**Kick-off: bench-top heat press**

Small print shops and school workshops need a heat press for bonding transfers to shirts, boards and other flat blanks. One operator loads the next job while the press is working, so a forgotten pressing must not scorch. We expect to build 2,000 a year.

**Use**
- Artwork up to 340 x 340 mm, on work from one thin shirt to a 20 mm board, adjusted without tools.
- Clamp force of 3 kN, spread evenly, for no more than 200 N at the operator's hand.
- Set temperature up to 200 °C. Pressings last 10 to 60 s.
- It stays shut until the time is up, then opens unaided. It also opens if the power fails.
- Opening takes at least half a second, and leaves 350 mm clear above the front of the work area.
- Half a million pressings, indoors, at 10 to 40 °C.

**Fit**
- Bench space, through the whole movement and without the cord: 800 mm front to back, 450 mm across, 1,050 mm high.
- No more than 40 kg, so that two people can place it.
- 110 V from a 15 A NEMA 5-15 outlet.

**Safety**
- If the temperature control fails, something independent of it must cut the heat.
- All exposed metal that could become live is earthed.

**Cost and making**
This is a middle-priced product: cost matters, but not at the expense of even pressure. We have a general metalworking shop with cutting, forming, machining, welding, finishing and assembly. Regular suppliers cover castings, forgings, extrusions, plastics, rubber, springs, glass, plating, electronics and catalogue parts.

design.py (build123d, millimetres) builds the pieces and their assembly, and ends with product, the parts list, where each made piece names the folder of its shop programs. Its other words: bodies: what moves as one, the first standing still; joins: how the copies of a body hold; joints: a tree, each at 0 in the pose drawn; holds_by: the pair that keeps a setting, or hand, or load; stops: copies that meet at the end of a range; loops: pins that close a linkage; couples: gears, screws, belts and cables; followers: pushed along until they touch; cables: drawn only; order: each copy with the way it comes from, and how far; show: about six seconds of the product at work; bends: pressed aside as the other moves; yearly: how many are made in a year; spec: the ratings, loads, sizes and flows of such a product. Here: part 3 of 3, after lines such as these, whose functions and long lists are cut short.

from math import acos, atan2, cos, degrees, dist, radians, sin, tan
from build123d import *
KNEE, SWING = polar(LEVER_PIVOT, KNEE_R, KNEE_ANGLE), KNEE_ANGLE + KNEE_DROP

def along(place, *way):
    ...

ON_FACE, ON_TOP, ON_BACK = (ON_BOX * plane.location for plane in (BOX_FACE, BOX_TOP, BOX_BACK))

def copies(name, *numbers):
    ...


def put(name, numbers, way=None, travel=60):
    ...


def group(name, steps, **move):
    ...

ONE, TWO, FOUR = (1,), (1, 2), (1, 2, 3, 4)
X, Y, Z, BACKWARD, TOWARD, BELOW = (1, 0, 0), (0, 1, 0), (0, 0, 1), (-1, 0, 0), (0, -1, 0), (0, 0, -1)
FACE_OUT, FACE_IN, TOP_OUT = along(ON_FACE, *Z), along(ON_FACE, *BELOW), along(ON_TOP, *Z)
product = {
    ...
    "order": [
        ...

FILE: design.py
        # Clinch nuts, standoffs and studs are pressed in before the sheet is coated
        *group("box", [
            put("Box", ONE), {"put": copies("Clinch nut", *FOUR), "path": [along(ON_FACE, 0, 0, -25), [-110, 0, 0]]},
            *[{"put": copies("Clinch nut", *pair), "path": [[5, 0, 0], [0, 0, z], [-40, 0, 0]]} for pair, z in (((5, 7), 30), ((6, 8), -30))],
            put("Standoff", FOUR, TOP_OUT), put("Earth stud", ONE, BELOW), put("Box grommet", ONE, FACE_OUT), put("Window", ONE, TOP_OUT),
            put("Panel", ONE, TOP_OUT),
            *[{"put": copies(name, *numbers), "path": [along(ON_TOP, 0, 0, -30), [-130, 0, 0]]} for name, numbers in (("Keypad", ONE), ("Board", ONE), ("Board screw", FOUR))]],
            **{"from": BACKWARD, "travel": 120}),

        {"put": copies("Screw M4x10", 1, 2), "path": [along(ON_FACE, 0, 0, 14), [0, -160, 0]]},
        {"put": copies("Screw M4x10", 3, 4), "path": [along(ON_FACE, 0, 0, 14), [0, 160, 0]]},
        put("Relay", ONE, FACE_IN, 110), put("Screw M4x10", (5, 6), FACE_IN, 110), put("Earth tag", [5], FACE_IN, 110), put("Earth screw", [2], FACE_IN, 110),
        put("Transformer", ONE, BACKWARD, 80), put("Screw M4x10", (7, 8), TOWARD),
        {"put": copies("Nut M4", 4, 5), "path": [[0, 15, 0], [-60, 0, 0]]},
        *[{"put": [name], "path": [[0, 0, 25], [-60, 0, 0]]} for name in (*copies("Earth tag", 1, 6, 7, 8), "Nut M4-1")],
        {"put": ["Power switch-1", "Power rocker-1"], "from": Y, "travel": 40}, put("Fuse holder", ONE, Y), put("Cord gland", ONE, Y),
        put("Conduit fitting", [2], TOWARD),
        *[{"put": [name], "path": [[0, y, 0], [-60, 0, 0]]} for name, y in (("Fuse nut-1", -40), ("Gland nut-1", -15), ("Conduit nut-2", 15))],
        *group("back", [put("Back cover", ONE), put("Earth stud", [3], BACKWARD), put("Earth tag", [3], X), put("Nut M4", [3], X)], path=[[-60, 0, 0]]),
        put("Thumb screw", TWO, BACKWARD), put("Plug", ONE, Z),
    ],
    "show": [{"move": {"power": 12}, "seconds": 0.4}, {"light": True, "seconds": 0.4}, {"move": {"knob": 360}, "seconds": 0.7},
             {"move": {"knob": 0}, "seconds": 0.7}, {"move": {"lever": SWING}, "seconds": 1.8}, {"light": True, "seconds": 1.2},
             {"move": {"lever": 0}, "seconds": 1.3}],
    "spec": {"volts": 110, "watts": 1400, "hot": {"Heater-1": 225}, "grams": 32700,
             "work": [{"drive": "knob", "by": "hand", "out": "head", "travel": 20}],
             "loads": [{"on": "Pad-1", "newtons": 3400, "way": BELOW}, {"joint": "lever", "newtons": 250}]},
}
